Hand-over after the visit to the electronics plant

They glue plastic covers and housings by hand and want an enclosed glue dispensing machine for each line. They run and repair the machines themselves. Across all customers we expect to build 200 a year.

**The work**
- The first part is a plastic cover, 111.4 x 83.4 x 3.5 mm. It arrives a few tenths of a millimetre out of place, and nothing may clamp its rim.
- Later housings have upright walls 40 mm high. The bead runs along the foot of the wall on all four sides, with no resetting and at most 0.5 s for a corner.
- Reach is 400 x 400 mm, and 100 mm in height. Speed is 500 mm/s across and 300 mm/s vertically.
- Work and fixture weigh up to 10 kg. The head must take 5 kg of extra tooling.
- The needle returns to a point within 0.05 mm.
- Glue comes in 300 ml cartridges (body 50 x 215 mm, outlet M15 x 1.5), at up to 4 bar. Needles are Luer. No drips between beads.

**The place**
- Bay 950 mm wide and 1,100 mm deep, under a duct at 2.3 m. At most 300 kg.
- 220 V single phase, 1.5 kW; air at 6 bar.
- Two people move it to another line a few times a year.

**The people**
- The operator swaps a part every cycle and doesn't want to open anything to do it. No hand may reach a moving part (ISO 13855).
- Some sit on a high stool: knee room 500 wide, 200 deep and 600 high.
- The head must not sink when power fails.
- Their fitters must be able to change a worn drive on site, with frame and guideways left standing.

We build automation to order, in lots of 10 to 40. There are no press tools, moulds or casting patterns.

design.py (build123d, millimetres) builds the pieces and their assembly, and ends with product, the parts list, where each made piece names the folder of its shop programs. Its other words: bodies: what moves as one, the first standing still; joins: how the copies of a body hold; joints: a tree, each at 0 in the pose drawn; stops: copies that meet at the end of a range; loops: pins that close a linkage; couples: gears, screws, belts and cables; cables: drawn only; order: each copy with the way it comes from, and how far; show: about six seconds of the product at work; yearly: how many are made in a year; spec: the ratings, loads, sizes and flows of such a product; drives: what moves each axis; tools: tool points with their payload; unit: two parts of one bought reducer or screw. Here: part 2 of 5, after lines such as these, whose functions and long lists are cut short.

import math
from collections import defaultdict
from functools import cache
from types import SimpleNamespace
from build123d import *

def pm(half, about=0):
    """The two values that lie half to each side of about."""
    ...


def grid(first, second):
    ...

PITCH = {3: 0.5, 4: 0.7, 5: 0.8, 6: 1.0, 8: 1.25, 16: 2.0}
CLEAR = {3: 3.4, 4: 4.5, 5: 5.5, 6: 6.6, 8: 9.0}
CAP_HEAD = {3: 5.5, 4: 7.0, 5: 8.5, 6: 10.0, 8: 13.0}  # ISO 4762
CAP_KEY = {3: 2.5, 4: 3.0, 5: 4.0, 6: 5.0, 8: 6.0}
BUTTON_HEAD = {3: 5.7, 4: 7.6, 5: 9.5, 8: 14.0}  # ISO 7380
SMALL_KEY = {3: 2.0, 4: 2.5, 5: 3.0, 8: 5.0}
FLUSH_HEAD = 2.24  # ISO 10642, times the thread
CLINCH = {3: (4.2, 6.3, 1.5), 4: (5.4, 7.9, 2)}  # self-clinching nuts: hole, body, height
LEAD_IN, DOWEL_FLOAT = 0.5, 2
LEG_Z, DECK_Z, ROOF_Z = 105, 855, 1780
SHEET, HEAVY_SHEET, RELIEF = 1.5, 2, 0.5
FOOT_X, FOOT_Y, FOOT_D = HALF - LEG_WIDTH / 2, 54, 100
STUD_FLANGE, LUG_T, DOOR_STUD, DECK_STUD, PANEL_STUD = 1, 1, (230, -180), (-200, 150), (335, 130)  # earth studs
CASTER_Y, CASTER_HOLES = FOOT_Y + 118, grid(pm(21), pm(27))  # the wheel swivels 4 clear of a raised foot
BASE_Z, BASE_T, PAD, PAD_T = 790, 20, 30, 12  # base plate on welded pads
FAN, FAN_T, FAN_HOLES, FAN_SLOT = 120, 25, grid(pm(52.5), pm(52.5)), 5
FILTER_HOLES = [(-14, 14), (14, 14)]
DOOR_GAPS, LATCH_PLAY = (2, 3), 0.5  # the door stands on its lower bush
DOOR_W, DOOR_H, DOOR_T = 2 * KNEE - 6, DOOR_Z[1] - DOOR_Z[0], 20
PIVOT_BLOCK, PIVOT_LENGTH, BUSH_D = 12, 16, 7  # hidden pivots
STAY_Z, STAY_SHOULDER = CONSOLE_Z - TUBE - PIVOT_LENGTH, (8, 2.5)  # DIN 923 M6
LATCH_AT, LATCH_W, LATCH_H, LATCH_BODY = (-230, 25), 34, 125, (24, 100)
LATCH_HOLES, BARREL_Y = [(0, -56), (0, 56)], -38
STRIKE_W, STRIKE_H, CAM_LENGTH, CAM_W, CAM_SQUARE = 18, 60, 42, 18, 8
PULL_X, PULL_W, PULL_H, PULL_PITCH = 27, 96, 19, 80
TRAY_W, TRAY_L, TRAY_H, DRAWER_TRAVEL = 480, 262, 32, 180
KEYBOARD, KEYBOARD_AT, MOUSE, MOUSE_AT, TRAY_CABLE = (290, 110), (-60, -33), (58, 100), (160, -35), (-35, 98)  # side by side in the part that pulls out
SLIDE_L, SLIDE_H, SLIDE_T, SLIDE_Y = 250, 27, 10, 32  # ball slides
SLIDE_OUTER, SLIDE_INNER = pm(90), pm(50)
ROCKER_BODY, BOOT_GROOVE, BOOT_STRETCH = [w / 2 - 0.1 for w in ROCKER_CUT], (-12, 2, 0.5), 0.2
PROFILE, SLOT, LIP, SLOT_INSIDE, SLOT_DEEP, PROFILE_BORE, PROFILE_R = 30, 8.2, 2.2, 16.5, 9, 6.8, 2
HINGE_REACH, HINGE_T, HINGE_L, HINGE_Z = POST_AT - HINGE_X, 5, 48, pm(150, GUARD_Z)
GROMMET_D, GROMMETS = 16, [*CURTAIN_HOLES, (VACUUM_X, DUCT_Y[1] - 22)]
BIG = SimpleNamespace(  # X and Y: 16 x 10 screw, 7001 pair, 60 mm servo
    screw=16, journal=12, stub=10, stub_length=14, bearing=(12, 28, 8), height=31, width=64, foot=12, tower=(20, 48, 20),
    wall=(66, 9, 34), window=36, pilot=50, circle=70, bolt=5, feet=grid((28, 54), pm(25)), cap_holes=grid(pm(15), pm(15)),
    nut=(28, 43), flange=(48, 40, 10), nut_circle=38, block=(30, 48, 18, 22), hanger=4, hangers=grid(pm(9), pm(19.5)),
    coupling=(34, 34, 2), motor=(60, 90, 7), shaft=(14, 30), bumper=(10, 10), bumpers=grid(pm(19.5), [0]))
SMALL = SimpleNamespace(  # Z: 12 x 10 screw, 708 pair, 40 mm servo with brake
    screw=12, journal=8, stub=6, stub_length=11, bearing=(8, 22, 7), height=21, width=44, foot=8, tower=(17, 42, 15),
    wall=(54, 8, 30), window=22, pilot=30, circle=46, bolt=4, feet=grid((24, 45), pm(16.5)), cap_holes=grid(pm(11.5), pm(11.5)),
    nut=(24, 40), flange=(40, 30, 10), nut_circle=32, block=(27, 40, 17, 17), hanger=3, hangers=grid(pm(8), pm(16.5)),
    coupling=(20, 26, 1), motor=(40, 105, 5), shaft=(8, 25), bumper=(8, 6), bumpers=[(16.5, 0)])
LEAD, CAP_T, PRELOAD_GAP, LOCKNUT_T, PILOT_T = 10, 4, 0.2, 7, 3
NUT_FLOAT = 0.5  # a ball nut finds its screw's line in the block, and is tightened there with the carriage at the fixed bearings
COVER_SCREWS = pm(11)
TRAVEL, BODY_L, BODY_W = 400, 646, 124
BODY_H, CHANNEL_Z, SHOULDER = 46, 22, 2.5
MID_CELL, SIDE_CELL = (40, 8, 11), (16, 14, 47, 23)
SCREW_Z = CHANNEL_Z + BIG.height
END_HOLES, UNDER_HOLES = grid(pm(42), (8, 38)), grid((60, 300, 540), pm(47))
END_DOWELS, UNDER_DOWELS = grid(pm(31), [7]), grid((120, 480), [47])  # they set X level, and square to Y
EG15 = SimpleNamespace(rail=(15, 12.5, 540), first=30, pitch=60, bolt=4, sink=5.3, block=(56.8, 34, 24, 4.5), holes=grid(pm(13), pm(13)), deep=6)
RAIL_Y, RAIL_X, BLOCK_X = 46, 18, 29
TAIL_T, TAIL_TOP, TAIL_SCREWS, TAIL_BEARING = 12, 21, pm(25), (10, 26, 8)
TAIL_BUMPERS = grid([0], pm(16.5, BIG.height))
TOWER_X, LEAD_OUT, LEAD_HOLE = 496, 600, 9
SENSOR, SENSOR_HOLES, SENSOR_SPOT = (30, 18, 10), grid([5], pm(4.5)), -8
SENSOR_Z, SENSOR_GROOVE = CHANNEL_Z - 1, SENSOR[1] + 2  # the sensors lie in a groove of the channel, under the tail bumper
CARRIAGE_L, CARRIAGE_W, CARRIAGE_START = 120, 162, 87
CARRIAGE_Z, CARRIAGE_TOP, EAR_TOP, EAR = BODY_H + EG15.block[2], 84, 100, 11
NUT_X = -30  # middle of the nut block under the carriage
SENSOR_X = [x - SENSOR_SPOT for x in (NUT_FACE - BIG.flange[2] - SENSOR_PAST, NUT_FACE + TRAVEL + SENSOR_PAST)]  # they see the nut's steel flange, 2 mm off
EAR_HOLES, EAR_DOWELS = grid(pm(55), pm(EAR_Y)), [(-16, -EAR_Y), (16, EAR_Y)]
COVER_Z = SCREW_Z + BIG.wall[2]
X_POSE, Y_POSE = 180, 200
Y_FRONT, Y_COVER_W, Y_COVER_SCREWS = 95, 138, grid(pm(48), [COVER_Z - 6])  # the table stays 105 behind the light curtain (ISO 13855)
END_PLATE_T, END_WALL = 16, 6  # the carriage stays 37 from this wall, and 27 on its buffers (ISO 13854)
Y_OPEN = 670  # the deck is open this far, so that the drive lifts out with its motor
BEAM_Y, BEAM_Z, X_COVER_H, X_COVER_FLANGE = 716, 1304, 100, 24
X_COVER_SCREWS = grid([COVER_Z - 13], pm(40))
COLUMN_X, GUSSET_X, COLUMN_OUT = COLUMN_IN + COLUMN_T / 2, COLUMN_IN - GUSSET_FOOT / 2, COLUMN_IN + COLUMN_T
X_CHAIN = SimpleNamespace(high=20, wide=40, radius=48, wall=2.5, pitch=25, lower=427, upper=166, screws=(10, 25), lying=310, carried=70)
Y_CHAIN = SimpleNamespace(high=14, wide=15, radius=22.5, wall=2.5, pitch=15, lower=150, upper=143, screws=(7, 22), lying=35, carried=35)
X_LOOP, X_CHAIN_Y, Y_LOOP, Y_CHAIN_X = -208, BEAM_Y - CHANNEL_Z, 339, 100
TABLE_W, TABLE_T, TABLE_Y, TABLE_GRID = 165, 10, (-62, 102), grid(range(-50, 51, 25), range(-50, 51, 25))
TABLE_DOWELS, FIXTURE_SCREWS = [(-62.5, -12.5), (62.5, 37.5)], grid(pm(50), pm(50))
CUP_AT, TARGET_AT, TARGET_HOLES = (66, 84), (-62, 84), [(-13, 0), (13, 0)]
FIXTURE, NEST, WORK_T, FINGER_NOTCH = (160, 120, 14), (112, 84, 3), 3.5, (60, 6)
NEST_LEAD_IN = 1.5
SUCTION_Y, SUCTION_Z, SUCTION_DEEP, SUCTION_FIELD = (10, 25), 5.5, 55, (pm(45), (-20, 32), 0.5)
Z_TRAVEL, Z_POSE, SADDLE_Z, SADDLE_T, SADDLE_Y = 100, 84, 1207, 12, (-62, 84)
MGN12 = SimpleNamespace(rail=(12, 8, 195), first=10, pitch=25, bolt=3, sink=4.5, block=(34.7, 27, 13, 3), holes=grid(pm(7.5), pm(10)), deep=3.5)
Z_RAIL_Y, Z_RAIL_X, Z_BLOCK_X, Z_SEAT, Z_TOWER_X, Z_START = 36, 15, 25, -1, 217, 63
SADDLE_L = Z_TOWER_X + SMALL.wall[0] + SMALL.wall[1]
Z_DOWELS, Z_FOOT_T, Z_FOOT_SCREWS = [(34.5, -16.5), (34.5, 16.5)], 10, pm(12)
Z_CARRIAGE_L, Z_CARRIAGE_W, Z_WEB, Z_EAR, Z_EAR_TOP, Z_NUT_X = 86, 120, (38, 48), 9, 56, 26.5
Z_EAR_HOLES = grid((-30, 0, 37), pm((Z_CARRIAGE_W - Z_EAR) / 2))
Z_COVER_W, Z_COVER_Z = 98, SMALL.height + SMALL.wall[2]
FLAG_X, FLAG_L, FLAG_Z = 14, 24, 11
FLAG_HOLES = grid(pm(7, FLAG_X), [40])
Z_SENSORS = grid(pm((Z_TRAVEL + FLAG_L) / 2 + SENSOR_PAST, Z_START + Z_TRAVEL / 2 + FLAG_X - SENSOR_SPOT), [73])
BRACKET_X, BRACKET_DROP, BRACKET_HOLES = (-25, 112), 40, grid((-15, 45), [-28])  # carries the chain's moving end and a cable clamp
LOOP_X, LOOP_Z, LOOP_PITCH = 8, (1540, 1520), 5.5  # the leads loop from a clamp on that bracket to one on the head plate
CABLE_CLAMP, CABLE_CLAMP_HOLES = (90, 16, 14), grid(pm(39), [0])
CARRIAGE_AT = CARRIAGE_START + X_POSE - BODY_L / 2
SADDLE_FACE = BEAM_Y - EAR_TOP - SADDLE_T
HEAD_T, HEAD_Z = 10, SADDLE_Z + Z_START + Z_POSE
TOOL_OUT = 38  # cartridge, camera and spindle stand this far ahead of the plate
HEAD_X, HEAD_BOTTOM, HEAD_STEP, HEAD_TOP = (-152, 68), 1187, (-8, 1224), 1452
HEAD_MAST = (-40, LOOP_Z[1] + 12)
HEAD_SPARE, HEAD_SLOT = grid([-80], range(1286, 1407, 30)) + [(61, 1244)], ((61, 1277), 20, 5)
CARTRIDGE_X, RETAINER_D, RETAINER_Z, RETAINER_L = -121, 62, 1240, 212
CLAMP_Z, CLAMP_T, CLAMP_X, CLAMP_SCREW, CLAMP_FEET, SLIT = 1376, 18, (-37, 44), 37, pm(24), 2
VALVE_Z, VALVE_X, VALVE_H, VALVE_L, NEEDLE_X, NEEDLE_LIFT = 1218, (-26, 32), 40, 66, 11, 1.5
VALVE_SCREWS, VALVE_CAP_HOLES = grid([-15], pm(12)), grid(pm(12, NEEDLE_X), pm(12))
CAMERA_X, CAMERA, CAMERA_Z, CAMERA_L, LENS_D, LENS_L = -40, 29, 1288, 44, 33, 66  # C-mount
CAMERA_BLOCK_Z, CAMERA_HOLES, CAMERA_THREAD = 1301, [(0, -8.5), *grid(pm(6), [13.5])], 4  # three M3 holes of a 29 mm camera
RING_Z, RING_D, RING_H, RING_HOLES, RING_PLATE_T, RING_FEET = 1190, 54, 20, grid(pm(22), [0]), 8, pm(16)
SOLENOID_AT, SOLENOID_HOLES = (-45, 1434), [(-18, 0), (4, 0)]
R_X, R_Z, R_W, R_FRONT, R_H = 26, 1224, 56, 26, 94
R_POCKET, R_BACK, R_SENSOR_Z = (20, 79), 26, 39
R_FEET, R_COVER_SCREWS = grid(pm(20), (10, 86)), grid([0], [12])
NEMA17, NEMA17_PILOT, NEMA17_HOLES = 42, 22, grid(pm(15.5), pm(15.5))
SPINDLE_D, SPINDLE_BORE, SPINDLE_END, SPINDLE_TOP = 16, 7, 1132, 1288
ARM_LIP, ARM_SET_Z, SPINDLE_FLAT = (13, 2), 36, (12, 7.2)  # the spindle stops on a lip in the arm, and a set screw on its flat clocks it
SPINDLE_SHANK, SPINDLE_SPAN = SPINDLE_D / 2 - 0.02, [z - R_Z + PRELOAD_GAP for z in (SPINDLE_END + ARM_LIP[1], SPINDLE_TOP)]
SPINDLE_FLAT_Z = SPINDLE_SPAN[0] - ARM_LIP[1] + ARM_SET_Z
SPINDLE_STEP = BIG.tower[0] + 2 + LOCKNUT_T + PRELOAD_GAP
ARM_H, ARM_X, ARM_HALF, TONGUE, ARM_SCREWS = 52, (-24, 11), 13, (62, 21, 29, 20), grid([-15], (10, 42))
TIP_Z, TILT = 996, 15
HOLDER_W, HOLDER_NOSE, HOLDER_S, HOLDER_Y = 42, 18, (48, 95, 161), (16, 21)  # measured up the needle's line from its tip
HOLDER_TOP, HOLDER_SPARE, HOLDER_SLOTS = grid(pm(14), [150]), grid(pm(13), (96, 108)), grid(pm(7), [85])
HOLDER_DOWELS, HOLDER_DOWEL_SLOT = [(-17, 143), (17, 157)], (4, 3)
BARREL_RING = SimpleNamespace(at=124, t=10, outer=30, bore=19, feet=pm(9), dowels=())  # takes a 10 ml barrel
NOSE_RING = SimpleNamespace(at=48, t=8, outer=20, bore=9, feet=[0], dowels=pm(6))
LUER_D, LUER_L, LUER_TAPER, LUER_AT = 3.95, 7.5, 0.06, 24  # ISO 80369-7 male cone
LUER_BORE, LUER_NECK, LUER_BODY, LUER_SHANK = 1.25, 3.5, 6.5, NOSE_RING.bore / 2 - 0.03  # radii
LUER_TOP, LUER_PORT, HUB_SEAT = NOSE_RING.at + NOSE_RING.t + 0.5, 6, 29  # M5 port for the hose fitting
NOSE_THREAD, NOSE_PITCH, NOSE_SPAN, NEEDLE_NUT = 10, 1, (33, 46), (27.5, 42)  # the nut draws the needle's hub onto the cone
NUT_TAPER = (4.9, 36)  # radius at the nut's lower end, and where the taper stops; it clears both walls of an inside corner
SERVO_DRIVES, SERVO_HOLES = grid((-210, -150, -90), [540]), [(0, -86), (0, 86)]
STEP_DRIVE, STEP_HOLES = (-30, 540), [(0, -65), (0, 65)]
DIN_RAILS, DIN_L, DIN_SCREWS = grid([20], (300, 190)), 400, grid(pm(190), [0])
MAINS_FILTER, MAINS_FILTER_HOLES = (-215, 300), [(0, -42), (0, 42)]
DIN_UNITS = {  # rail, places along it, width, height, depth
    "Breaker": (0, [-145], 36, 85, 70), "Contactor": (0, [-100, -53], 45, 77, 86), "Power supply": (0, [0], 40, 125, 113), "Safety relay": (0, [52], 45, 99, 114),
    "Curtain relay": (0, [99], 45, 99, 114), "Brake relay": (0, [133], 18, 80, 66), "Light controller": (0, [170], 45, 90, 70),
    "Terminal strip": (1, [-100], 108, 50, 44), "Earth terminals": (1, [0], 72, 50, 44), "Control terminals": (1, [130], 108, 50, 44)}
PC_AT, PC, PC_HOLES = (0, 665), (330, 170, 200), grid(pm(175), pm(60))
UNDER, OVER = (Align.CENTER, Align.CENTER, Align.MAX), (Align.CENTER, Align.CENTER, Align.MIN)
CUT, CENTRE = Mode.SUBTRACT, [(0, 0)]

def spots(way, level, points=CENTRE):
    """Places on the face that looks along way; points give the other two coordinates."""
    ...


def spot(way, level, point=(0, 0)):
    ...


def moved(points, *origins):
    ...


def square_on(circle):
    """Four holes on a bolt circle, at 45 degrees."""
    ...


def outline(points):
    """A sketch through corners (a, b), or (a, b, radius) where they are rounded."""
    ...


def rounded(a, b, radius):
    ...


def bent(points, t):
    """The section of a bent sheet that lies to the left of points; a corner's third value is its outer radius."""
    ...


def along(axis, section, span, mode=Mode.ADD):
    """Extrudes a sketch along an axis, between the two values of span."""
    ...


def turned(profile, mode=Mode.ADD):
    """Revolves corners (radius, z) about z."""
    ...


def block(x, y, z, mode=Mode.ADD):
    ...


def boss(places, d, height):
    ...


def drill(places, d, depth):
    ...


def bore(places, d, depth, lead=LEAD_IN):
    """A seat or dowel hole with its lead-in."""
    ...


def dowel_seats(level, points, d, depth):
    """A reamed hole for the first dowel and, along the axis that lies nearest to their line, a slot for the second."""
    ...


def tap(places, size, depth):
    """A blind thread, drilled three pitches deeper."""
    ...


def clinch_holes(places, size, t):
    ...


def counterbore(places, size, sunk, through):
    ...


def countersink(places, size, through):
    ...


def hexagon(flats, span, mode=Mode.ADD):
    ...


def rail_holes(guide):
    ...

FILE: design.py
@cache
def body_section(stock=0.0):
    """The extruded section of an axis body; stock stands on the faces that are milled."""
    half, channel, edge = BODY_W / 2, BIG.width / 2 - stock, RAIL_Y + EG15.rail[0] / 2 - stock
    top, floor = BODY_H + stock, CHANNEL_Z + stock
    section = outline([(-half, 0, 1), (half, 0, 1), (half, top), (channel, top), (channel, floor), (-channel, floor), (-channel, top),
                       (-edge, top), (-edge, BODY_H + SHOULDER), (-half, BODY_H + SHOULDER, 1)])
    with BuildSketch() as sketch:
        add(section)
        with Locations((0, SENSOR_Z + stock)):
            Rectangle(SENSOR_GROOVE - 2 * stock, BODY_H, align=(Align.CENTER, Align.MIN), mode=CUT)
        with Locations((0, MID_CELL[2])):
            RectangleRounded(*MID_CELL[:2], 2, mode=CUT)
        with Locations(*grid(pm(SIDE_CELL[2]), [SIDE_CELL[3]])):
            RectangleRounded(*SIDE_CELL[:2], 3, mode=CUT)
    return sketch.sketch


@cache
def make_axis_body():
    skin = SENSOR_Z - MID_CELL[2]
    chain = [(BODY_L / 2 + X_LOOP + X_CHAIN.lower - s, BEAM_Y - X_CHAIN_Y) for s in X_CHAIN.screws]
    with BuildPart() as part:
        along("x", body_section(), (0, BODY_L))
        tap(spots("+z", BODY_H, grid([RAIL_X + x for x in rail_holes(EG15)], pm(RAIL_Y))), EG15.bolt, 10)
        tap(spots("+z", CHANNEL_Z, moved(BIG.feet, (TOWER_X, 0))), BIG.bolt, 10)
        tap(spots("+z", CHANNEL_Z, grid([TAIL_T / 2], TAIL_SCREWS)), 4, 9)
        drill(spots("+z", SENSOR_Z, moved(SENSOR_HOLES, *grid(SENSOR_X, [0]))), 3, skin)
        drill(spots("+z", SENSOR_Z, [(x + SENSOR[0] / 2 + 10, 0) for x in SENSOR_X]), LEAD_HOLE, skin)
        drill(spots("-z", 0, [(LEAD_OUT, 0)]), LEAD_HOLE + 3, MID_CELL[2])
        tap(spots("-z", 0, UNDER_HOLES), 6, 12)
        tap(spots("-x", 0, END_HOLES) + spots("+x", BODY_L, END_HOLES), 6, 18)
        bore(spots("-z", 0, UNDER_DOWELS), 6, 12)
        bore(spots("-x", 0, END_DOWELS) + spots("+x", BODY_L, END_DOWELS), 6, 14)
        drill(spots("+y", BODY_W / 2, chain), 3, BODY_W / 2 - SIDE_CELL[2])
    return part.part


def drive_block(s):
    """Foot, bearing tower and motor wall in one piece; x = 0 is the tower's face."""
    (tower_l, tower_w, tower_top), (wall_x, wall_t, wall_top) = s.tower, s.wall
    half, end, axis = s.width / 2 - 0.03, wall_x + wall_t, [(0, s.height)]
    with BuildPart() as part:
        block((0, end), pm(half), (0, s.foot))
        block((0, tower_l), pm(tower_w / 2), (0, s.height + tower_top))
        block((wall_x, end), pm(half), (0, s.height + wall_top))
        bore(spots("-x", 0, axis), s.bearing[1], 2 * s.bearing[2] - PRELOAD_GAP)
        drill(spots("-x", 0, axis), s.bearing[1] - 5, tower_l)
        tap(spots("-x", 0, moved(s.cap_holes, *axis)), 3, 7)
        bore(spots("+x", end, axis), s.pilot, PILOT_T + 0.5)
        drill(spots("+x", end, axis), s.window, wall_t)
        low, high = ([p for p in moved(square_on(s.circle), *axis) if (p[1] > s.height) == up] for up in (False, True))
        tap(spots("+x", end, low), s.bolt, wall_t + 2)
        drill(spots("+x", end, high), s.bolt, wall_t)
        drill(spots("-z", 0, s.feet), CLEAR[s.bolt], s.foot)
        tap(spots("+z", s.height + wall_top, grid([wall_x + wall_t / 2], COVER_SCREWS)), 3, 6)
        if s is SMALL:
            bore(spots("-z", 0, Z_DOWELS), 4, s.foot)
    return part.part


def bearing_cap(s):
    with BuildPart() as part:
        along("z", rounded(pm(s.tower[1] / 2), pm(s.tower[2]), 2), (0, CAP_T))
        drill(spots("+z", CAP_T), s.bearing[1] - 6, CAP_T)
        drill(spots("+z", CAP_T, s.cap_holes), CLEAR[3], CAP_T)
        drill(spots("+z", CAP_T, s.bumpers), 3, CAP_T)
    return part.part


def bearing_spacer(s):
    bore_r, outer, length = s.journal / 2 + 0.05, s.journal / 2 + 2, s.tower[0] + 1 - 2 * s.bearing[2] + PRELOAD_GAP
    with BuildPart() as part:
        turned([(bore_r, 0), (outer, 0), (outer, length), (bore_r, length)])
    return part.part


def nut_block(s):
    length, width, below, above = s.block
    with BuildPart() as part:
        block(pm(length / 2), pm(width / 2), (-below, above))
        bore(spots("-x", -length / 2), s.nut[0] + NUT_FLOAT, length)
        tap(spots("-x", -length / 2, square_on(s.nut_circle)), s.bolt, 11)
        tap(spots("+z", above, s.hangers), s.hanger, 9)
    return part.part


@cache
def make_drive_block():
    return drive_block(BIG)


@cache
def make_z_drive_block():
    return drive_block(SMALL)


@cache
def make_bearing_cap():
    return bearing_cap(BIG)


@cache
def make_z_bearing_cap():
    return bearing_cap(SMALL)


@cache
def make_bearing_spacer():
    return bearing_spacer(BIG)


@cache
def make_z_bearing_spacer():
    return bearing_spacer(SMALL)


@cache
def make_nut_block():
    return nut_block(BIG)


@cache
def make_z_nut_block():
    return nut_block(SMALL)


@cache
def make_tail_block():
    half, neck, top = BIG.width / 2 - 0.03, 18, BIG.height + TAIL_TOP
    side = [(half, 0), (half, BIG.foot), (neck, BIG.foot, 3.2), (neck, top, 3)]
    with BuildPart() as part:
        along("x", outline(side + [(-p[0], *p[1:]) for p in side[::-1]]), (0, TAIL_T))
        bore(spots("+x", TAIL_T, [(0, BIG.height)]), TAIL_BEARING[1], TAIL_T)
        drill(spots("+x", TAIL_T, TAIL_BUMPERS), 3, TAIL_T)
        drill(spots("-z", 0, grid([TAIL_T / 2], TAIL_SCREWS)), CLEAR[4], BIG.foot)
    return part.part


BLOCK_HOLES = moved(EG15.holes, *grid(pm(BLOCK_X), pm(RAIL_Y)))
Z_BLOCK_HOLES = moved(MGN12.holes, *grid(pm(Z_BLOCK_X), pm(Z_RAIL_Y)))
BLOCK_SINK, HANGER_SINK, Z_BLOCK_SINK, Z_HANGER_SINK, EAR_SINK = 7, 4.5, 23, 4, 5.5


@cache
def make_carriage():
    """Rides on four guide blocks and reaches round the cover with two ears."""
    length, tunnel = pm(CARRIAGE_L / 2), SCREW_Z + BIG.block[3]
    with BuildPart() as part:
        block(length, pm(CARRIAGE_W / 2), (CARRIAGE_Z, EAR_TOP))
        block(length, pm(CARRIAGE_W / 2 - EAR), (CARRIAGE_TOP, EAR_TOP), CUT)
        block(length, pm(BIG.block[1] / 2 + 2), (CARRIAGE_Z, tunnel), CUT)
        counterbore(spots("+z", CARRIAGE_TOP, BLOCK_HOLES), EG15.bolt, BLOCK_SINK, CARRIAGE_TOP - CARRIAGE_Z)
        counterbore(spots("+z", CARRIAGE_TOP, moved(BIG.hangers, (NUT_X, 0))), BIG.hanger, HANGER_SINK, CARRIAGE_TOP - tunnel)
        tap(spots("+z", EAR_TOP, EAR_HOLES), 5, 13)
        bore(spots("+z", EAR_TOP, EAR_DOWELS), 5, 9)
    return part.part


@cache
def make_end_plate():
    with BuildPart() as part:
        along("x", outline([(-BODY_W / 2, 0), (BODY_W / 2, 0), (BODY_W / 2, COVER_Z - 2), (-BODY_W / 2, COVER_Z - 2)]), (-END_PLATE_T, 0))
        block((END_WALL - END_PLATE_T, 0), pm(BODY_W / 2), (BODY_H + SHOULDER, COVER_Z), CUT)  # finger room
        counterbore(spots("-x", -END_PLATE_T, END_HOLES), 6, 6, END_PLATE_T)
        drill(spots("-x", -END_PLATE_T, Y_COVER_SCREWS), 4, END_PLATE_T)
    return part.part


WALL_SCREWS = grid([TOWER_X + BIG.wall[0] + BIG.wall[1] / 2], COVER_SCREWS)
Z_COVER_SCREWS = grid((Z_FOOT_T / 2, SADDLE_L - SMALL.wall[1] / 2), COVER_SCREWS)


@cache
def make_y_cover():
    top, front = COVER_Z + HEAVY_SHEET, -END_PLATE_T - HEAVY_SHEET
    with BuildPart() as part:
        along("y", bent([(Y_OPEN, top), (front, top), (front, DECK_Z - BASE_Z + 0.5)], HEAVY_SHEET), pm(Y_COVER_W / 2))
        drill(spots("-x", front, Y_COVER_SCREWS), CLEAR[4], HEAVY_SHEET)
        drill(spots("+z", top, WALL_SCREWS), CLEAR[3] + 0.6, HEAVY_SHEET)
    return part.part


@cache
def make_x_cover():
    half = COLUMN_OUT + HEAVY_SHEET
    with BuildPart() as part:
        along("z", bent([(-half, X_COVER_FLANGE), (-half, -2 * HEAVY_SHEET), (half, -2 * HEAVY_SHEET), (half, X_COVER_FLANGE)], HEAVY_SHEET), pm(X_COVER_H / 2))
        drill(spots("+x", half, [(COVER_Z - y, z) for y, z in X_COVER_SCREWS]), CLEAR[4] + 0.5, 2 * half)
    return part.part


Y_CHAIN_END = [(Y_CHAIN_X, Y_LOOP + Y_CHAIN.upper - s - (Y_FRONT + CARRIAGE_START + Y_POSE)) for s in Y_CHAIN.screws]


@cache
def make_table():
    half, lug = TABLE_W / 2, Y_CHAIN_X + Y_CHAIN.wide / 2 + 1
    with BuildPart() as part:
        along("z", outline([(-half, TABLE_Y[0], 3), (half, TABLE_Y[0], 3), (half, TABLE_Y[1] - 32, 7), (lug, TABLE_Y[1] - 32, 3), (lug, TABLE_Y[1], 3), (-half, TABLE_Y[1], 3)]), (0, TABLE_T))
        counterbore(spots("+z", TABLE_T, [(-y, x) for x, y in EAR_HOLES]), 5, EAR_SINK, TABLE_T)
        dowel_seats(TABLE_T, [(-y, x) for x, y in EAR_DOWELS], 5, TABLE_T)
        bore(spots("+z", TABLE_T, TABLE_DOWELS), 6, TABLE_T)
        drill(spots("+z", TABLE_T, TABLE_GRID + [CUP_AT]), 5, TABLE_T)  # M5 grid
        drill(spots("+z", TABLE_T, Y_CHAIN_END + moved(TARGET_HOLES, TARGET_AT)), 3, TABLE_T)
    return part.part


@cache
def make_fixture(lead=NEST_LEAD_IN):
    """A nest that holds the work by vacuum, with a notch for the fingers."""
    w, l, t = FIXTURE
    with BuildPart() as part:
        along("z", rounded(pm(w / 2), pm(l / 2), 6), (0, t))
        nest = rounded(pm(NEST[0] / 2), pm(NEST[1] / 2), 6)
        along("z", nest, (t - NEST[2], t), CUT)
        if lead:
            extrude(Plane.XY.offset(t - lead) * nest, lead, taper=-45, mode=CUT)
        along("z", rounded(pm(FINGER_NOTCH[0] / 2), (-l, 10 - NEST[1] / 2), 6), (t - FINGER_NOTCH[1], t), CUT)
        along("z", rounded(*SUCTION_FIELD[:2], 6), (t - NEST[2] - SUCTION_FIELD[2], t), CUT)
        counterbore(spots("+z", t, FIXTURE_SCREWS), 5, 6, t)
        bore(spots("+z", t, TABLE_DOWELS), 6, t)
        rear = spots("+y", l / 2, [(0, SUCTION_Z)])  # vacuum passage
        drill(rear, 5 - PITCH[5], SUCTION_DEEP)
        drill(rear, 5, 6)
        drill(spots("+z", t - NEST[2], grid([0], SUCTION_Y)), 2.5, t - NEST[2] - SUCTION_Z)
    return part.part


# ================================================================ Z module
SADDLE_MID = BEAM_Z - SADDLE_Z
CHAIN_TOP = BEAM_Z + BODY_W / 2 + 2 * X_CHAIN.radius
SADDLE_BRACKET = [(CHAIN_TOP - SADDLE_Z + z, -x) for x, z in BRACKET_HOLES]


@cache
def make_saddle():
    land = Z_RAIL_Y - MGN12.rail[0] / 2
    with BuildPart() as part:
        along("z", rounded((0, SADDLE_L), SADDLE_Y, 3), (-SADDLE_T, Z_SEAT))
        block((0, SADDLE_L), (-land, land - 1), (Z_SEAT, 0))
        drill(spots("+z", Z_SEAT, grid([Z_RAIL_X + x for x in rail_holes(MGN12)], pm(Z_RAIL_Y)) + moved(SENSOR_HOLES, *Z_SENSORS)), 3, SADDLE_T)
        counterbore(spots("+z", Z_SEAT, [(SADDLE_MID + y, -x) for x, y in EAR_HOLES]), 5, EAR_SINK + 1, SADDLE_T)
        dowel_seats(0, [(SADDLE_MID + y, -x) for x, y in EAR_DOWELS], 5, SADDLE_T)
        drill(spots("+z", 0, moved(SMALL.feet, (Z_TOWER_X, 0))), SMALL.bolt, SADDLE_T)
        dowel_seats(0, moved(Z_DOWELS, (Z_TOWER_X, 0)), 4, SADDLE_T)
        counterbore(spots("-z", -SADDLE_T, grid([Z_FOOT_T / 2], Z_FOOT_SCREWS)), 4, 4.5, SADDLE_T)
        tap(spots("-z", -SADDLE_T, SADDLE_BRACKET), 4, 7)
    return part.part


@cache
def make_z_foot():  # carries the lower bumper and the cover
    with BuildPart() as part:
        block((0, Z_FOOT_T), pm(SMALL.width / 2), (0, Z_COVER_Z))
        tap(spots("-z", 0, grid([Z_FOOT_T / 2], Z_FOOT_SCREWS)), 4, 10)
        tap(spots("+z", Z_COVER_Z, grid([Z_FOOT_T / 2], COVER_SCREWS)), 3, 6)
        drill(spots("+x", Z_FOOT_T, [(0, sum(Z_WEB) / 2)]), 3, Z_FOOT_T)
    return part.part


@cache
def make_z_carriage():
    length, under = pm(Z_CARRIAGE_L / 2), Z_SEAT + MGN12.block[2]
    with BuildPart() as part:
        block(length, pm(Z_CARRIAGE_W / 2), (under, Z_EAR_TOP))
        block(length, pm(Z_CARRIAGE_W / 2 - Z_EAR), (Z_WEB[1], Z_EAR_TOP), CUT)
        block(length, pm(SMALL.block[1] / 2 + 1), (under, Z_WEB[0]), CUT)
        counterbore(spots("+z", Z_WEB[1], Z_BLOCK_HOLES), MGN12.bolt, Z_BLOCK_SINK, Z_WEB[1] - under)
        counterbore(spots("+z", Z_WEB[1], moved(SMALL.hangers, (Z_NUT_X, 0))), SMALL.hanger, Z_HANGER_SINK, Z_WEB[1] - Z_WEB[0])
        tap(spots("+z", Z_EAR_TOP, Z_EAR_HOLES), 4, 9)
        tap(spots("+y", Z_CARRIAGE_W / 2, FLAG_HOLES), 3, 6)
    return part.part


@cache
def make_z_cover():
    with BuildPart() as part:
        along("z", rounded((0, SADDLE_L), pm(Z_COVER_W / 2), 3), (0, SHEET))
        drill(spots("+z", SHEET, Z_COVER_SCREWS), CLEAR[3] + 0.6, SHEET)
    return part.part


@cache
def make_z_flag():
    with BuildPart() as part:
        along("x", bent([(0, FLAG_HOLES[0][1] + 6), (0, FLAG_Z), (22, FLAG_Z)], SHEET), pm(FLAG_L / 2, FLAG_X))
        drill(spots("+y", SHEET, FLAG_HOLES), CLEAR[3], SHEET)
    return part.part


X_CHAIN_END = [(X_LOOP + X_CHAIN.upper - s - CARRIAGE_AT, X_CHAIN_Y - SADDLE_FACE - SADDLE_T) for s in X_CHAIN.screws]


BRACKET_NUTS = moved(CABLE_CLAMP_HOLES, (LOOP_X - CARRIAGE_AT, LOOP_Z[0] - CHAIN_TOP))


@cache
def make_chain_bracket():
    with BuildPart() as part:
        along("x", bent([(EAR_TOP, LOOP_Z[0] + 12 - CHAIN_TOP), (EAR_TOP, 0), (0, 0), (0, -BRACKET_DROP)], HEAVY_SHEET), BRACKET_X)
        drill(spots("+y", HEAVY_SHEET, BRACKET_HOLES), CLEAR[4], HEAVY_SHEET)
        clinch_holes(spots("+z", 0, X_CHAIN_END), 3, HEAVY_SHEET)
        clinch_holes(spots("-y", EAR_TOP, BRACKET_NUTS), 4, HEAVY_SHEET)
    return part.part


# ================================================================ head
HEAD_EARS = [(CARRIAGE_AT - y, HEAD_Z + x) for x, y in Z_EAR_HOLES]
HEAD_BACK_M4 = grid([CARTRIDGE_X + x for x in CLAMP_FEET], [CLAMP_Z]) + moved(R_FEET, (R_X, R_Z))
HEAD_CAMERA = moved(CAMERA_HOLES, (CAMERA_X, CAMERA_BLOCK_Z))
HEAD_RING = grid([CAMERA_X + x for x in RING_FEET], [RING_Z + RING_H + RING_PLATE_T / 2])
HEAD_SINK, CAMERA_SINK = 4.5, 7


@cache
def make_head_plate():
    (left, right), (step_x, step_z), (mast_x, mast_z) = HEAD_X, HEAD_STEP, HEAD_MAST
    corners = [(left, HEAD_BOTTOM, 4), (step_x, HEAD_BOTTOM, 4), (step_x, step_z, 7), (right, step_z, 4), (right, mast_z, 4), (mast_x, mast_z, 4), (mast_x, HEAD_TOP, 7), (left, HEAD_TOP, 4)]
    here = lambda points: moved(points, (-CARRIAGE_AT, -HEAD_Z))
    with BuildPart() as part:
        along("y", outline([(x - CARRIAGE_AT, z - HEAD_Z, r) for x, z, r in corners]), (0, HEAD_T))
        counterbore(spots("-y", 0, here(HEAD_EARS)), 4, HEAD_SINK, HEAD_T)
        counterbore(spots("+y", HEAD_T, here(HEAD_BACK_M4)), 4, HEAD_SINK, HEAD_T)
        counterbore(spots("+y", HEAD_T, here(HEAD_RING)), 3, HEAD_SINK, HEAD_T)
        counterbore(spots("+y", HEAD_T, here(HEAD_CAMERA)), 3, CAMERA_SINK, HEAD_T)
        drill(spots("-y", 0, here(moved(VALVE_SCREWS, (CARTRIDGE_X, VALVE_Z)) + HEAD_SPARE)), 4, HEAD_T)
        drill(spots("-y", 0, here(moved(CABLE_CLAMP_HOLES, (LOOP_X, LOOP_Z[1])))), 4, HEAD_T)
        with BuildSketch(Plane.XZ):
            with Locations(*here([HEAD_SLOT[0]])):
                SlotOverall(*HEAD_SLOT[1:], rotation=90)
        extrude(amount=-HEAD_T, mode=CUT)
        drill(spots("-y", 0, here(moved(SOLENOID_HOLES, SOLENOID_AT))), 3, HEAD_T)
    return part.part


@cache
def make_cartridge_clamp():
    front, through = -RETAINER_D / 2 - 6, pm(CLAMP_T / 2)
    with BuildPart() as part:
        along("z", outline([(CLAMP_X[0], front, 10), (CLAMP_X[1], front, 2), (CLAMP_X[1], TOOL_OUT), (CLAMP_X[0], TOOL_OUT)]), through)
        bore(spots("+z", CLAMP_T / 2), RETAINER_D + 0.05, CLAMP_T)
        block((0, CLAMP_X[1]), pm(SLIT / 2), through, CUT)
        counterbore(spots("-y", front, [(CLAMP_SCREW, 0)]), 5, 20, -front)
        tap(spots("-y", SLIT / 2, [(CLAMP_SCREW, 0)]), 5, 9)
        tap(spots("+y", TOOL_OUT, grid(CLAMP_FEET, [0])), 4, 8)
    return part.part


@cache
def make_camera_block():
    """Sets the camera off the head plate; the lip at its left squares the camera."""
    half, height = CAMERA / 2, pm(17)
    with BuildPart() as part:
        block((-half - 11, half), (half, TOOL_OUT), height)
        block((-half - 11, -half), (0, half), height)
        drill(spots("+y", TOOL_OUT, CAMERA_HOLES), CLEAR[3], TOOL_OUT - half)
    return part.part


@cache
def make_ring_light_plate():
    half = RING_D / 2
    with BuildPart() as part:
        along("z", outline([(-half, -half, half - 1), (half, -half, half - 1), (half, TOOL_OUT), (-half, TOOL_OUT)]), (0, RING_PLATE_T))
        drill(spots("+z", RING_PLATE_T), LENS_D + 2, RING_PLATE_T)
        drill(spots("+z", RING_PLATE_T, RING_HOLES), CLEAR[3], RING_PLATE_T)
        tap(spots("+y", TOOL_OUT, grid(RING_FEET, [RING_PLATE_T / 2])), 3, 8)
    return part.part


R_SENSOR_AT = (-SENSOR_SPOT, R_SENSOR_Z)


@cache
def make_r_housing():  # under its cover
    with BuildPart() as part:
        block(pm(R_W / 2), (-R_FRONT, TOOL_OUT), (0, R_H))
        block(pm(R_W / 2), (-R_FRONT, R_BACK), R_POCKET, CUT)
        bore(spots("-z", 0), BIG.bearing[1], 2 * BIG.bearing[2] - PRELOAD_GAP)
        drill(spots("-z", 0), BIG.bearing[1] - 5, R_POCKET[0])
        tap(spots("-z", 0, BIG.cap_holes), 3, 7)
        bore(spots("+z", R_H), NEMA17_PILOT, R_H - R_POCKET[1])
        drill(spots("+z", R_H, NEMA17_HOLES), 3, R_H - R_POCKET[1])
        tap(spots("+y", TOOL_OUT, R_FEET), 4, 8)
        drill(spots("+y", TOOL_OUT, moved(SENSOR_HOLES, R_SENSOR_AT)), 3, TOOL_OUT - R_BACK)
        tap(spots("+x", R_W / 2, R_COVER_SCREWS) + spots("-x", -R_W / 2, R_COVER_SCREWS), 3, 6)
    return part.part


@cache
def make_r_cover():
    half, front = R_W / 2 + SHEET, -R_FRONT - 2 * SHEET
    with BuildPart() as part:
        along("z", bent([(-half, 12), (-half, front), (half, front), (half, 12)], SHEET), (-CAP_T, R_POCKET[1]))
        drill(spots("+x", half, R_COVER_SCREWS), CLEAR[3], 2 * half)
    return part.part


@cache
def make_spindle():
    """Hollow for the glue hose; z = 0 is the shoulder under the bearings."""
    (low, top), step = SPINDLE_SPAN, SPINDLE_STEP
    inner, shank, journal, stub = SPINDLE_BORE / 2, SPINDLE_SHANK, BIG.journal / 2, BIG.stub / 2
    with BuildPart() as part:
        turned([(inner, low), (shank - LEAD_IN, low), (shank, low + LEAD_IN), (shank, 0), (journal, 0), (journal, step - 1), (stub, step),
                (stub, top - LEAD_IN), (stub - LEAD_IN, top), (inner, top)])
        block(pm(shank), (SPINDLE_FLAT[1], shank), pm(SPINDLE_FLAT[0] / 2, SPINDLE_FLAT_Z), CUT)
    return part.part


def up_the_needle(across, s):
    """x and height over the spindle's end of a point on the tilted holder."""
    sin, cos = math.sin(math.radians(TILT)), math.cos(math.radians(TILT))
    return (s * sin + across * cos, TIP_Z - SPINDLE_END + s * cos - across * sin)


@cache
def make_spindle_arm():
    """Clamps on the spindle; its tongue carries the tilted holder."""
    reach, front, back, high = TONGUE
    left, right = ARM_X
    with BuildPart() as part:
        along("z", outline([(left, -ARM_HALF, 4), (right, -ARM_HALF, 10), (right, ARM_HALF, 2), (left, ARM_HALF, 4)]), (0, ARM_H))
        along("z", outline([(left + 4, 0), (right, 0), (right, front, 3.2), (reach, front), (reach, back, 2), (-8, back, 4), (-8, ARM_HALF, 3.2), (left + 4, ARM_HALF)]), (0, high))
        bore(spots("+z", ARM_H), SPINDLE_D, ARM_H - ARM_LIP[1])
        drill(spots("+z", ARM_H), ARM_LIP[0], ARM_H)
        drill(spots("+y", ARM_HALF, [(0, ARM_SET_Z)]), 3, ARM_HALF)
        block((left, 0), pm(SLIT / 2), (0, ARM_H), CUT)
        counterbore(spots("-y", -ARM_HALF, ARM_SCREWS), 4, 4.5, ARM_HALF)
        drill(spots("+y", ARM_HALF, ARM_SCREWS), 4, ARM_HALF)
        drill(spots("+y", back, [up_the_needle(*p) for p in HOLDER_TOP]), 4, back - front)
        bore(spots("-y", front, [up_the_needle(*p) for p in HOLDER_DOWELS]), 3, back - front)
    return part.part


@cache
def make_holder_plate():
    """z runs up the needle's line from its tip."""
    nose, waist, top = HOLDER_S
    side = [(HOLDER_NOSE / 2, nose, 1), (HOLDER_W / 2, waist, 20), (HOLDER_W / 2, top, 2)]
    rings = [(x, r.at + r.t / 2) for r in (BARREL_RING, NOSE_RING) for x in r.feet]
    pinned, slotted = zip(HOLDER_DOWELS, grid(NOSE_RING.dowels, [NOSE_RING.at + NOSE_RING.t / 2]))  # each pair of dowels has a hole and a slot
    thick = HOLDER_Y[1] - HOLDER_Y[0]
    with BuildPart() as part:
        along("y", outline(side + [(-p[0], *p[1:]) for p in side[::-1]]), HOLDER_Y)
        drill(spots("-y", HOLDER_Y[0], HOLDER_TOP), CLEAR[4], thick)
        drill(spots("-y", HOLDER_Y[0], rings + HOLDER_SPARE), CLEAR[3], thick)
        bore(spots("-y", HOLDER_Y[0], pinned), 3, thick)
        with BuildSketch(Plane.XZ.offset(-HOLDER_Y[0])):
            with Locations(*HOLDER_SLOTS):
                SlotOverall(9, 3.4)
            with Locations(*slotted):
                SlotOverall(*HOLDER_DOWEL_SLOT)
        extrude(amount=-thick, mode=CUT)
    return part.part

def holder_ring(r):
    half = r.outer / 2
    with BuildPart() as part:
        along("z", outline([(-half, -half, half - 1), (half, -half, half - 1), (half, HOLDER_Y[0]), (-half, HOLDER_Y[0])]), (0, r.t))
        bore(spots("+z", r.t), r.bore, r.t)
        tap(spots("+y", HOLDER_Y[0], grid(r.feet, [r.t / 2])), 3, 6.5)
        if r.dowels:
            bore(spots("+y", HOLDER_Y[0], grid(r.dowels, [r.t / 2])), 3, 6)
        drill(spots("+x", half, [(0, r.t / 2)]), 3, half)
    return part.part


@cache
def make_barrel_ring():
    return holder_ring(BARREL_RING)


@cache
def make_nose_ring():
    return holder_ring(NOSE_RING)


@cache
def make_luer_adapter():
    """Luer cone and the thread for the needle's nut below, a port for the hose fitting above."""
    body, shank, thread, (start, collar) = LUER_BODY, LUER_SHANK, NOSE_THREAD / 2, NOSE_SPAN
    cone, under = LUER_AT + LUER_L, NOSE_RING.at
    with BuildPart() as part:
        turned([(LUER_BORE, LUER_AT), (LUER_D / 2, LUER_AT), ((LUER_D + LUER_TAPER * LUER_L) / 2, cone), (LUER_NECK, cone), (LUER_NECK, start), (thread - LEAD_IN, start),
                (thread, start + LEAD_IN), (thread, collar), (body, collar), (body, under), (shank, under), (shank, LUER_TOP - LEAD_IN), (shank - LEAD_IN, LUER_TOP), (LUER_BORE, LUER_TOP)])
        tap(spots("+z", LUER_TOP), 5, LUER_PORT)
    return part.part


@cache
def make_needle_nut():
    """Knurled; its lip bears on the flange of the needle's hub."""
    (low, top), r = NEEDLE_NUT, LUER_BODY
    with BuildPart() as part:
        turned([(0, low), (NUT_TAPER[0], low), (r, NUT_TAPER[1]), (r, top - LEAD_IN), (r - LEAD_IN, top), (0, top)])
        for d, floor in ((CLEAR[6], low), (NOSE_THREAD - NOSE_PITCH, HUB_SEAT), (NOSE_THREAD, NOSE_SPAN[0] - 2 * NOSE_PITCH)):
            drill(spots("+z", top), d, top - floor)
    return part.part


# ================================================================ standard parts
@cache
def make_cap_screw(d, length):
    head, tip = CAP_HEAD[d] / 2, 0.1 * d
    with BuildPart() as part:
        turned([(0, -length), (d / 2 - tip, -length), (d / 2, tip - length), (d / 2, 0), (head, 0), (head, d - tip), (head - tip, d), (0, d)])
        hexagon(CAP_KEY[d], (0.45 * d, d), CUT)
    return part.part


@cache
def make_button_screw(d, length):
    head, tip, high = BUTTON_HEAD[d] / 2, 0.1 * d, 0.55 * d
    with BuildPart() as part:
        turned([(0, -length), (d / 2 - tip, -length), (d / 2, tip - length), (d / 2, 0), (head, 0), (head, 0.15 * high), (0.85 * head, 0.5 * high), (0.45 * head, high), (0, high)])
        hexagon(SMALL_KEY[d], (0.4 * high, high), CUT)
    return part.part


@cache
def make_flush_screw(d, length):
    head, tip = FLUSH_HEAD * d / 2, 0.1 * d
    with BuildPart() as part:
        turned([(0, -length), (d / 2 - tip, -length), (d / 2, tip - length), (d / 2, d / 2 - head), (head, 0), (0, 0)])
        hexagon(SMALL_KEY[d], (-0.4 * d, 0), CUT)
    return part.part


@cache
def make_set_screw():
    with BuildPart() as part:
        turned([(0, -6), (1.1, -6), (1.5, -5.6), (1.5, 0), (0, 0)])
        hexagon(1.5, (-1.5, 0), CUT)
    return part.part


@cache
def make_thumb_screw():
    with BuildPart() as part:
        turned([(0, -8), (1.5, -8), (1.5, 0), (4, 0), (4, 2), (6.5, 2, 0.8), (6.5, 10, 0.8), (0, 10)])
    return part.part


@cache
def make_dowel(d, length):
    tip = 0.1 * d
    with BuildPart() as part:
        turned([(0, 0), (d / 2 - tip, 0), (d / 2, tip), (d / 2, length - tip), (d / 2 - tip, length), (0, length)])
    return part.part


@cache
def make_nut(d, flats, high):
    with BuildPart() as part:
        hexagon(flats, (0, high))
        drill(spots("+z", high), d, high)
    return part.part


@cache
def make_ring(inner, outer, high):
    """A washer, flat seal, round nut or standoff."""
    with BuildPart() as part:
        boss(spots("+z", 0), outer, high)
        drill(spots("+z", high), inner, high)
    return part.part


@cache
def make_clinch_nut(d):
    shank, body, high = CLINCH[d]
    with BuildPart() as part:
        turned([(d / 2, -0.9), (shank / 2, -0.9), (shank / 2, 0), (body / 2, 0), (body / 2, high), (d / 2, high)])
    return part.part


@cache
def make_earth_stud():
    with BuildPart() as part:
        turned([(0, 0), (5, 0), (5, STUD_FLANGE), (2.5, STUD_FLANGE), (2.5, 10), (0, 10)])
    return part.part


@cache
def make_bearing_ring(sizes, outer):
    bore_d, outside, width = sizes
    split = round(bore_d + 0.32 * (outside - bore_d), 1)
    return make_ring(split + 0.6, outside, width) if outer else make_ring(bore_d, split, width)


@cache
def make_hammer_nut():
    """Drops into a slot and turns across it; x runs along the slot, z = 0 is the profile's face."""
    with BuildPart() as part:
        turned([(2.5, -0.4), (3.8, -0.4), (3.8, -LIP), (7.7, -LIP), (7.7, -4.4), (5, -7), (2.5, -7)])
        for side in pm(1):
            block((side * 3.8, side * 8), pm(8), (-7, 0), CUT)
    return part.part


# ================================================================ bought units: cabinet
@cache
def make_levelling_foot():
    with BuildPart() as part:
        turned([(0, 8), (FOOT_D / 2 - 1, 8), (FOOT_D / 2 - 1, 14), (16, 34), (8, 34), (8, 150), (0, 150)])
        hexagon(24, (34, 46))
        hexagon(27, (47, 60))
    return part.part


@cache
def make_foot_pad():
    with BuildPart() as part:
        turned([(0, 0), (FOOT_D / 2, 0, 2), (FOOT_D / 2, 8), (0, 8)])
    return part.part


CASTER_AXLE, CASTER_WHEEL, CASTER_PLATE = (-25, -62), (75, 32), 3


@cache
def make_caster():
    x, z = CASTER_AXLE
    with BuildPart() as part:
        along("z", rounded(pm(29), pm(35), 6), (-CASTER_PLATE, 0))
        drill(spots("+z", 0, CASTER_HOLES), CLEAR[6], CASTER_PLATE)
        boss(spots("-z", -CASTER_PLATE), 46, 14)
        along("y", outline([(-22, -16), (20, -16), (x + 12, z - 10, 8), (x - 12, z - 10, 8)]), pm(19.5))
        block(pm(60), pm(CASTER_WHEEL[1] / 2 + 0.5), (-80, -20), CUT)
        boss(spots("+y", -19.5, [CASTER_AXLE]), 10, 39)
    return part.part


@cache
def make_caster_wheel():
    r, half = CASTER_WHEEL[0] / 2, CASTER_WHEEL[1] / 2
    with BuildPart() as part:
        turned([(5.05, -half), (r, -half, 6), (r, half, 6), (5.05, half)])
    return part.part


@cache
def make_pivot_bush():
    with BuildPart() as part:
        turned([(2.55, -6), (BUSH_D / 2, -6), (BUSH_D / 2, 0), (5, 0), (5, 1.9), (2.55, 1.9)])
    return part.part


@cache
def make_pivot_screw():
    with BuildPart() as part:
        turned([(0, -PIVOT_LENGTH - 8), (2.5, -PIVOT_LENGTH - 8), (2.5, 1 - PIVOT_LENGTH), (3, 1 - PIVOT_LENGTH), (3, 0), (4.5, 0), (4.5, 5), (0, 5)])
        hexagon(4, (2, 5), CUT)
    return part.part


@cache
def make_shoulder_screw():
    d, length = STAY_SHOULDER
    with BuildPart() as part:
        turned([(0, -9), (2.4, -9), (3, -8.4), (3, 0), (d / 2, 0), (d / 2, length), (6.5, length), (6.5, length + 3.1, 0.8), (0, length + 3.1)])
        block(pm(0.8), pm(7), (length + 1.5, length + 4), CUT)
    return part.part


CAM_Z = -DOOR_T - HEAVY_SHEET - LATCH_PLAY


@cache
def make_door_latch():
    """A flush latch: escutcheon, lift handle and the housing behind the door."""
    with BuildPart() as part:
        along("z", rounded(pm(LATCH_W / 2), pm(LATCH_H / 2), 2), (0, 5))
        along("z", rounded(pm(LATCH_BODY[0] / 2), pm(LATCH_BODY[1] / 2), 2), (-16, 0))
        along("z", rounded(pm(11), (-52, 52), 10.9), (1, 5), CUT)
        along("z", outline([(-8, -22), (8, -22), (8, 49, 7.9), (-8, 49, 7.9)]), (1, 6))
        drill(spots("+z", 5, [(0, BARREL_Y)]), 14.1, 21)
        drill(spots("-z", 0, LATCH_HOLES), 3, 4.3)
    return part.part


@cache
def make_latch_barrel():
    with BuildPart() as part:
        turned([(0, CAM_Z), (7, CAM_Z), (7, 1.05), (9.5, 1.05), (9.5, 5), (0, 5)])
        block(pm(CAM_SQUARE / 2), pm(CAM_SQUARE / 2), (CAM_Z - HEAVY_SHEET + 0.2, CAM_Z))
        block(pm(1), pm(4), (0, 5), CUT)
        drill(spots("-z", CAM_Z - HEAVY_SHEET), 5, 12)
    return part.part


@cache
def make_slide_channel():
    """Outer member of a ball slide: z = 0 on the cheek, x toward the front, stops at both ends."""
    with BuildPart() as part:
        block(pm(SLIDE_L / 2), pm(SLIDE_H / 2), (0, 8))
        block(pm(SLIDE_L / 2 - 2), pm(11), (1.5, 8), CUT)
        block((0, SLIDE_L / 2), pm(8.1), (1.5, 8), CUT)
        drill(spots("+z", 1.5, grid(SLIDE_OUTER, [0])), CLEAR[4], 1.5)
    return part.part


@cache
def make_slide_runner():
    back = 2 - SLIDE_L / 2
    with BuildPart() as part:
        block((back, SLIDE_L / 2), pm(8), (4, SLIDE_T))
        block((back, SLIDE_L / 2 - 2 - DRAWER_TRAVEL), pm(10.96), (4, 8))
        drill(spots("+z", SLIDE_T, grid(SLIDE_OUTER, [0])), 9, 6)
        drill(spots("+z", SLIDE_T, grid(SLIDE_INNER, [0])), 4, 6)
    return part.part


@cache
def make_drawer_pull():
    half = PULL_W / 2
    with BuildPart() as part:
        along("y", outline([(-half, 0), (-half, 16, 7), (half, 16, 7), (half, 0), (half - 16, 0), (half - 16, 11, 4), (16 - half, 11, 4), (16 - half, 0)]), pm(PULL_H / 2))
        drill(spots("-z", 0, grid(pm(PULL_PITCH / 2), [0])), 4, 10.5)
    return part.part


@cache
def make_mouse():
    with BuildPart() as part:
        along("z", rounded(pm(MOUSE[0] / 2), pm(MOUSE[1] / 2), 24), (0, 28))
        fillet(part.edges().group_by(Axis.Z)[-1], 16)
    return part.part


@cache
def make_keyboard():
    with BuildPart() as part:
        along("z", rounded(pm(KEYBOARD[0] / 2), pm(KEYBOARD[1] / 2), 8), (0, 15))
        with Locations(*spots("+z", 15, grid(range(-130, 131, 20), range(-40, 41, 20)))):
            Box(16, 16, 6, align=OVER)
    return part.part


@cache
def make_power_switch():
    (x, y), (at, wide, deep) = ROCKER_BODY, BOOT_GROOVE
    with BuildPart() as part:
        along("z", rounded(pm(15.5), pm(13), 1), (0, 3))
        block(pm(x), pm(y), (-20, 0))
        for side in pm(1):  # grooves for the boot's lips
            block(pm(x), pm(deep, side * y), pm(wide / 2, at), CUT)
        for side in pm(1):  # snap barbs
            along("y", outline([(side * x, -SHEET - 0.05), (side * (x + 0.6), -SHEET - 0.05), (side * x, -8)]), pm(4))
        for tab in pm(6):
            block(pm(0.4, tab), pm(3), (-28, -20))
        block(pm(10), pm(7.5), (1, 3), CUT)
    return part.part


@cache
def make_switch_boot():
    """Stretched over the back of the power switch, it hooks into its grooves and covers the live tabs."""
    (x, y), (at, wide, deep) = [w - BOOT_STRETCH for w in ROCKER_BODY], BOOT_GROOVE
    with BuildPart() as part:
        along("z", rounded(pm(x + 2), pm(y + 2), 2), (-44, -10))
        block(pm(x), pm(y), (-42, -10), CUT)
        for side in pm(1):
            block(pm(x), pm(deep, side * y), pm(wide / 2 - 0.2, at))
        drill(spots("-z", -44), 5, 2)
    return part.part


@cache
def make_power_rocker():
    with BuildPart() as part:
        along("y", outline([(-9.8, 1), (9.8, 1), (9.8, 8), (0, 5), (-9.8, 4.5)]), pm(7.3))
    return part.part


BUTTON_BACK = 44


def switch_stem():
    """M22 stem with its contacts; z = 0 is the panel's face."""
    turned([(0, 6 - BUTTON_BACK), (10, 6 - BUTTON_BACK), (10, -16), (11, -16), (11, 0), (0, 0)])
    for tab in pm(4):
        block(pm(0.5, tab), pm(2), (-BUTTON_BACK, 6 - BUTTON_BACK))


@cache
def make_button():
    with BuildPart() as part:
        switch_stem()
        turned([(0, 0), (15, 0), (15, 8), (13.5, 11), (11.5, 11), (11.5, 6), (0, 6)])
    return part.part


@cache
def make_button_cap():
    with BuildPart() as part:
        turned([(0, 6), (11.3, 6), (11.3, 11.5, 1), (0, 11.5)])
    return part.part


@cache
def make_stop_switch():
    with BuildPart() as part:
        switch_stem()
        turned([(0, 0), (15.5, 0), (15.5, 12), (13, 15), (0, 15)])
    return part.part


@cache
def make_stop_mushroom():
    with BuildPart() as part:
        turned([(0, 15), (11, 15), (11, 20), (20, 20, 1), (20, 30, 4), (10, 33), (0, 33)])
    return part.part


@cache
def make_fan():
    with BuildPart() as part:
        along("z", rounded(pm(FAN / 2), pm(FAN / 2), 5), (0, FAN_T))
        drill(spots("+z", FAN_T), FAN - 5, FAN_T)
        block(pm(FAN / 2 - 1), pm(3), (FAN_T - 3, FAN_T))
        block(pm(3), pm(FAN / 2 - 1), (FAN_T - 3, FAN_T))
        boss(spots("+z", 2), 42, FAN_T - 2)
        with PolarLocations(37, 7):
            with Locations((0, 0, 11)):
                Box(36, 24, 1.2, rotation=(35, 0, 0))
        drill(spots("+z", FAN_T, FAN_HOLES), 4, FAN_T)
    return part.part


@cache
def make_gland():
    with BuildPart() as part:
        turned([(4.5, -8), (8, -8), (8, 0), (7.6, 0), (7.6, 5.5), (10.6, 5.5), (10.6, 19), (7.6, 25), (4.5, 25)])
        hexagon(19, (0, 3.5))
        drill(spots("+z", 25), 9, 33)
    return part.part


@cache
def make_grommet():
    r, under = GROMMET_D / 2 - 0.05, -HEAVY_SHEET - 0.05
    with BuildPart() as part:
        turned([(r - 2, under - 3), (r - 0.5, under - 3), (r + 0.6, under), (r, under), (r, 0), (r + 2, 0), (r + 2, 1.5, 1), (r - 2, 1.5, 0.7)])
    return part.part


@cache
def make_earth_lug():
    with BuildPart() as part:
        boss(spots("+z", 0), 10, LUG_T)
        block(pm(2.5), (0, 12), (0, LUG_T))
        boss(spots("+y", 10, [(0, 3)]), 6, 10)
        drill(spots("+z", LUG_T), 5.3, LUG_T)
    return part.part


BRANCH_PORTS, FILTER_INLET = (-12, 0, 12), spot("+x", 40, (0, 22))


@cache
def make_air_branch():
    with BuildPart() as part:
        along("z", rounded(pm(19), pm(9), 4), (0, 24))
        boss(spots("+z", 24, grid(BRANCH_PORTS, [0])), 10.4, 8)
        drill(spots("-z", 0), 13, 12)
    return part.part


@cache
def make_air_filter():
    with BuildPart() as part:
        along("z", rounded(pm(22), pm(22), 4), (0, 44))
        boss(spots("-y", -22, [(0, 22)]), 36, 66)
        boss(spots("-y", -88, [(0, 22)]), 10, 14)
        boss(spots("+x", 22, [(0, 22)]), 15, 18)
        boss(spots("-z", 0), 13, 16)
        drill(spots("-z", 0, FILTER_HOLES), 4, 10)
        drill([FILTER_INLET], 13, 12)
    return part.part


@cache
def make_inlet_valve():
    """Shuts the air off and vents the machine; a padlock goes through its handle."""
    with BuildPart() as part:
        turned([(0, -10), (6.5, -10), (6.5, 0), (8, 0), (8, 58), (0, 58)])
        along("z", rounded(pm(14), pm(14), 3), (4, 44))
        boss(spots("+y", 14, [(0, 24)]), 26, 8)
        block(pm(4), (22, 36), (6, 42))
        drill(spots("+x", 4, [(29, 34)]), 6, 8)
    return part.part


def drive_case(w, h, deep, holes, sockets):
    """A finned case on two lugs, with its plugs on the front."""
    block(pm(w / 2), pm(h / 2), (0, deep))
    block(pm(w / 2 - 6), pm(holes[1][1] + 6), (0, 3))
    drill(spots("+z", 3, holes), CLEAR[4], 3)
    for z in range(12, deep - 30, 12):
        block((-w / 2, 8 - w / 2), pm(h / 2), (z, z + 6), CUT)
    for y in sockets:
        block(pm(7), pm(11, y), (deep, deep + PLUG))


PLUG, SERVO_DEEP, STEP_DEEP = 12, 150, 76
SERVO_SOCKETS = {"mains": 62, "motor": 31, "safety": 0, "encoder": -31, "control": -62}
STEP_SOCKETS = {"supply": 46, "motor": 23, "safety": 0, "encoder": -23, "control": -46}


@cache
def make_servo_drive():
    with BuildPart() as part:
        drive_case(40, 160, SERVO_DEEP, SERVO_HOLES, SERVO_SOCKETS.values())
    return part.part


@cache
def make_stepper_drive():
    with BuildPart() as part:
        drive_case(34, 118, STEP_DEEP, STEP_HOLES, STEP_SOCKETS.values())
    return part.part


@cache
def make_mains_filter():
    with BuildPart() as part:
        drive_case(50, 72, 34, MAINS_FILTER_HOLES, pm(22))
    return part.part


@cache
def make_din_rail():  # EN 60715, 35 x 7.5
    side = [(13.5, 0), (13.5, 6.5), (17.5, 6.5), (17.5, 7.5), (12.5, 7.5), (12.5, 1)]
    with BuildPart() as part:
        along("x", outline(side + [(-a, b) for a, b in side[::-1]]), pm(DIN_L / 2))
        drill(spots("+z", 1, DIN_SCREWS), CLEAR[4], 1)
    return part.part


@cache
def make_din_unit(name):
    *_, w, h, deep = DIN_UNITS[name]
    with BuildPart() as part:
        block(pm(w / 2), pm(h / 2), (4, deep))
        block(pm(w / 2), pm(h / 2 - 18), (deep, deep + 10))
        block(pm(w / 2), pm(17.55), (6.45, 7.5), CUT)
        block(pm(w / 2), pm(15.5), (4, 6.5), CUT)
        drill(spots("+z", deep, grid([9 * k - 4.5 * (w // 9 - 1) for k in range(int(w // 9))], pm(h / 2 - 9))), 5.5, 3)
    return part.part


PC_PORTS = (-130, -100, -70, -40, -10, 20, 50, 80, 110, 140)


@cache
def make_computer():
    w, l, h = PC
    with BuildPart() as part:
        block(pm(w / 2), pm(l / 2), (0, h))
        block(pm(w / 2 + 18), pm(l / 2 - 10), (0, 3))
        drill(spots("+z", 3, PC_HOLES), CLEAR[4] + 0.5, 3)
        for x in PC_PORTS:
            block(pm(10, x), pm(6), (h, h + PLUG))
        for z in range(30, h - 30, 16):
            block(pm(120), (l / 2 - 2, l / 2), (z, z + 6), CUT)
    return part.part


# ================================================================ bought units: hood
def hinge_leaf(side, knuckles):
    """z = 0 is the profile's face; two ribs lie in its slot."""
    along("z", rounded(sorted((side * 5.2, side * 28)), pm(HINGE_L / 2), 1), (0, HINGE_T))
    for span in knuckles:
        block((0, side * 7), span, (0.4, HINGE_T))
        boss(spots("+y", span[0], [(0, HINGE_T)]), 9.2, span[1] - span[0])
    for span in ((-20, -10), (10, 20)):
        block(pm(SLOT / 2 - 0.1, side * HINGE_REACH), span, (-2, 0))
    countersink(spots("+z", HINGE_T, [(side * HINGE_REACH, 0)]), 5, HINGE_T)


@cache
def make_hinge_post_leaf():
    with BuildPart() as part:
        hinge_leaf(1, ((-HINGE_L / 2, -12), (12, HINGE_L / 2)))
        boss(spots("+y", -12, [(0, HINGE_T)]), 5, 24)
    return part.part


@cache
def make_hinge_door_leaf():
    with BuildPart() as part:
        hinge_leaf(-1, (pm(11.95),))
        drill(spots("+y", 12, [(0, HINGE_T)]), 5.06, 24)
    return part.part


@cache
def make_guard_knob():
    with BuildPart() as part:
        turned([(0, -8), (2.5, -8), (2.5, 0), (7, 0), (7, 7, 2), (12.5, 9, 2), (12.5, 16, 3), (0, 16)])
    return part.part


def slot_foot(half, t):
    """A plate with two ribs that lie in a profile's slot."""
    along("z", rounded(pm(half), pm(10), 2), (0, t))
    for span in ((-20, -10), (10, 20)):
        block(span, pm(SLOT / 2 - 0.1), (-2, 0))
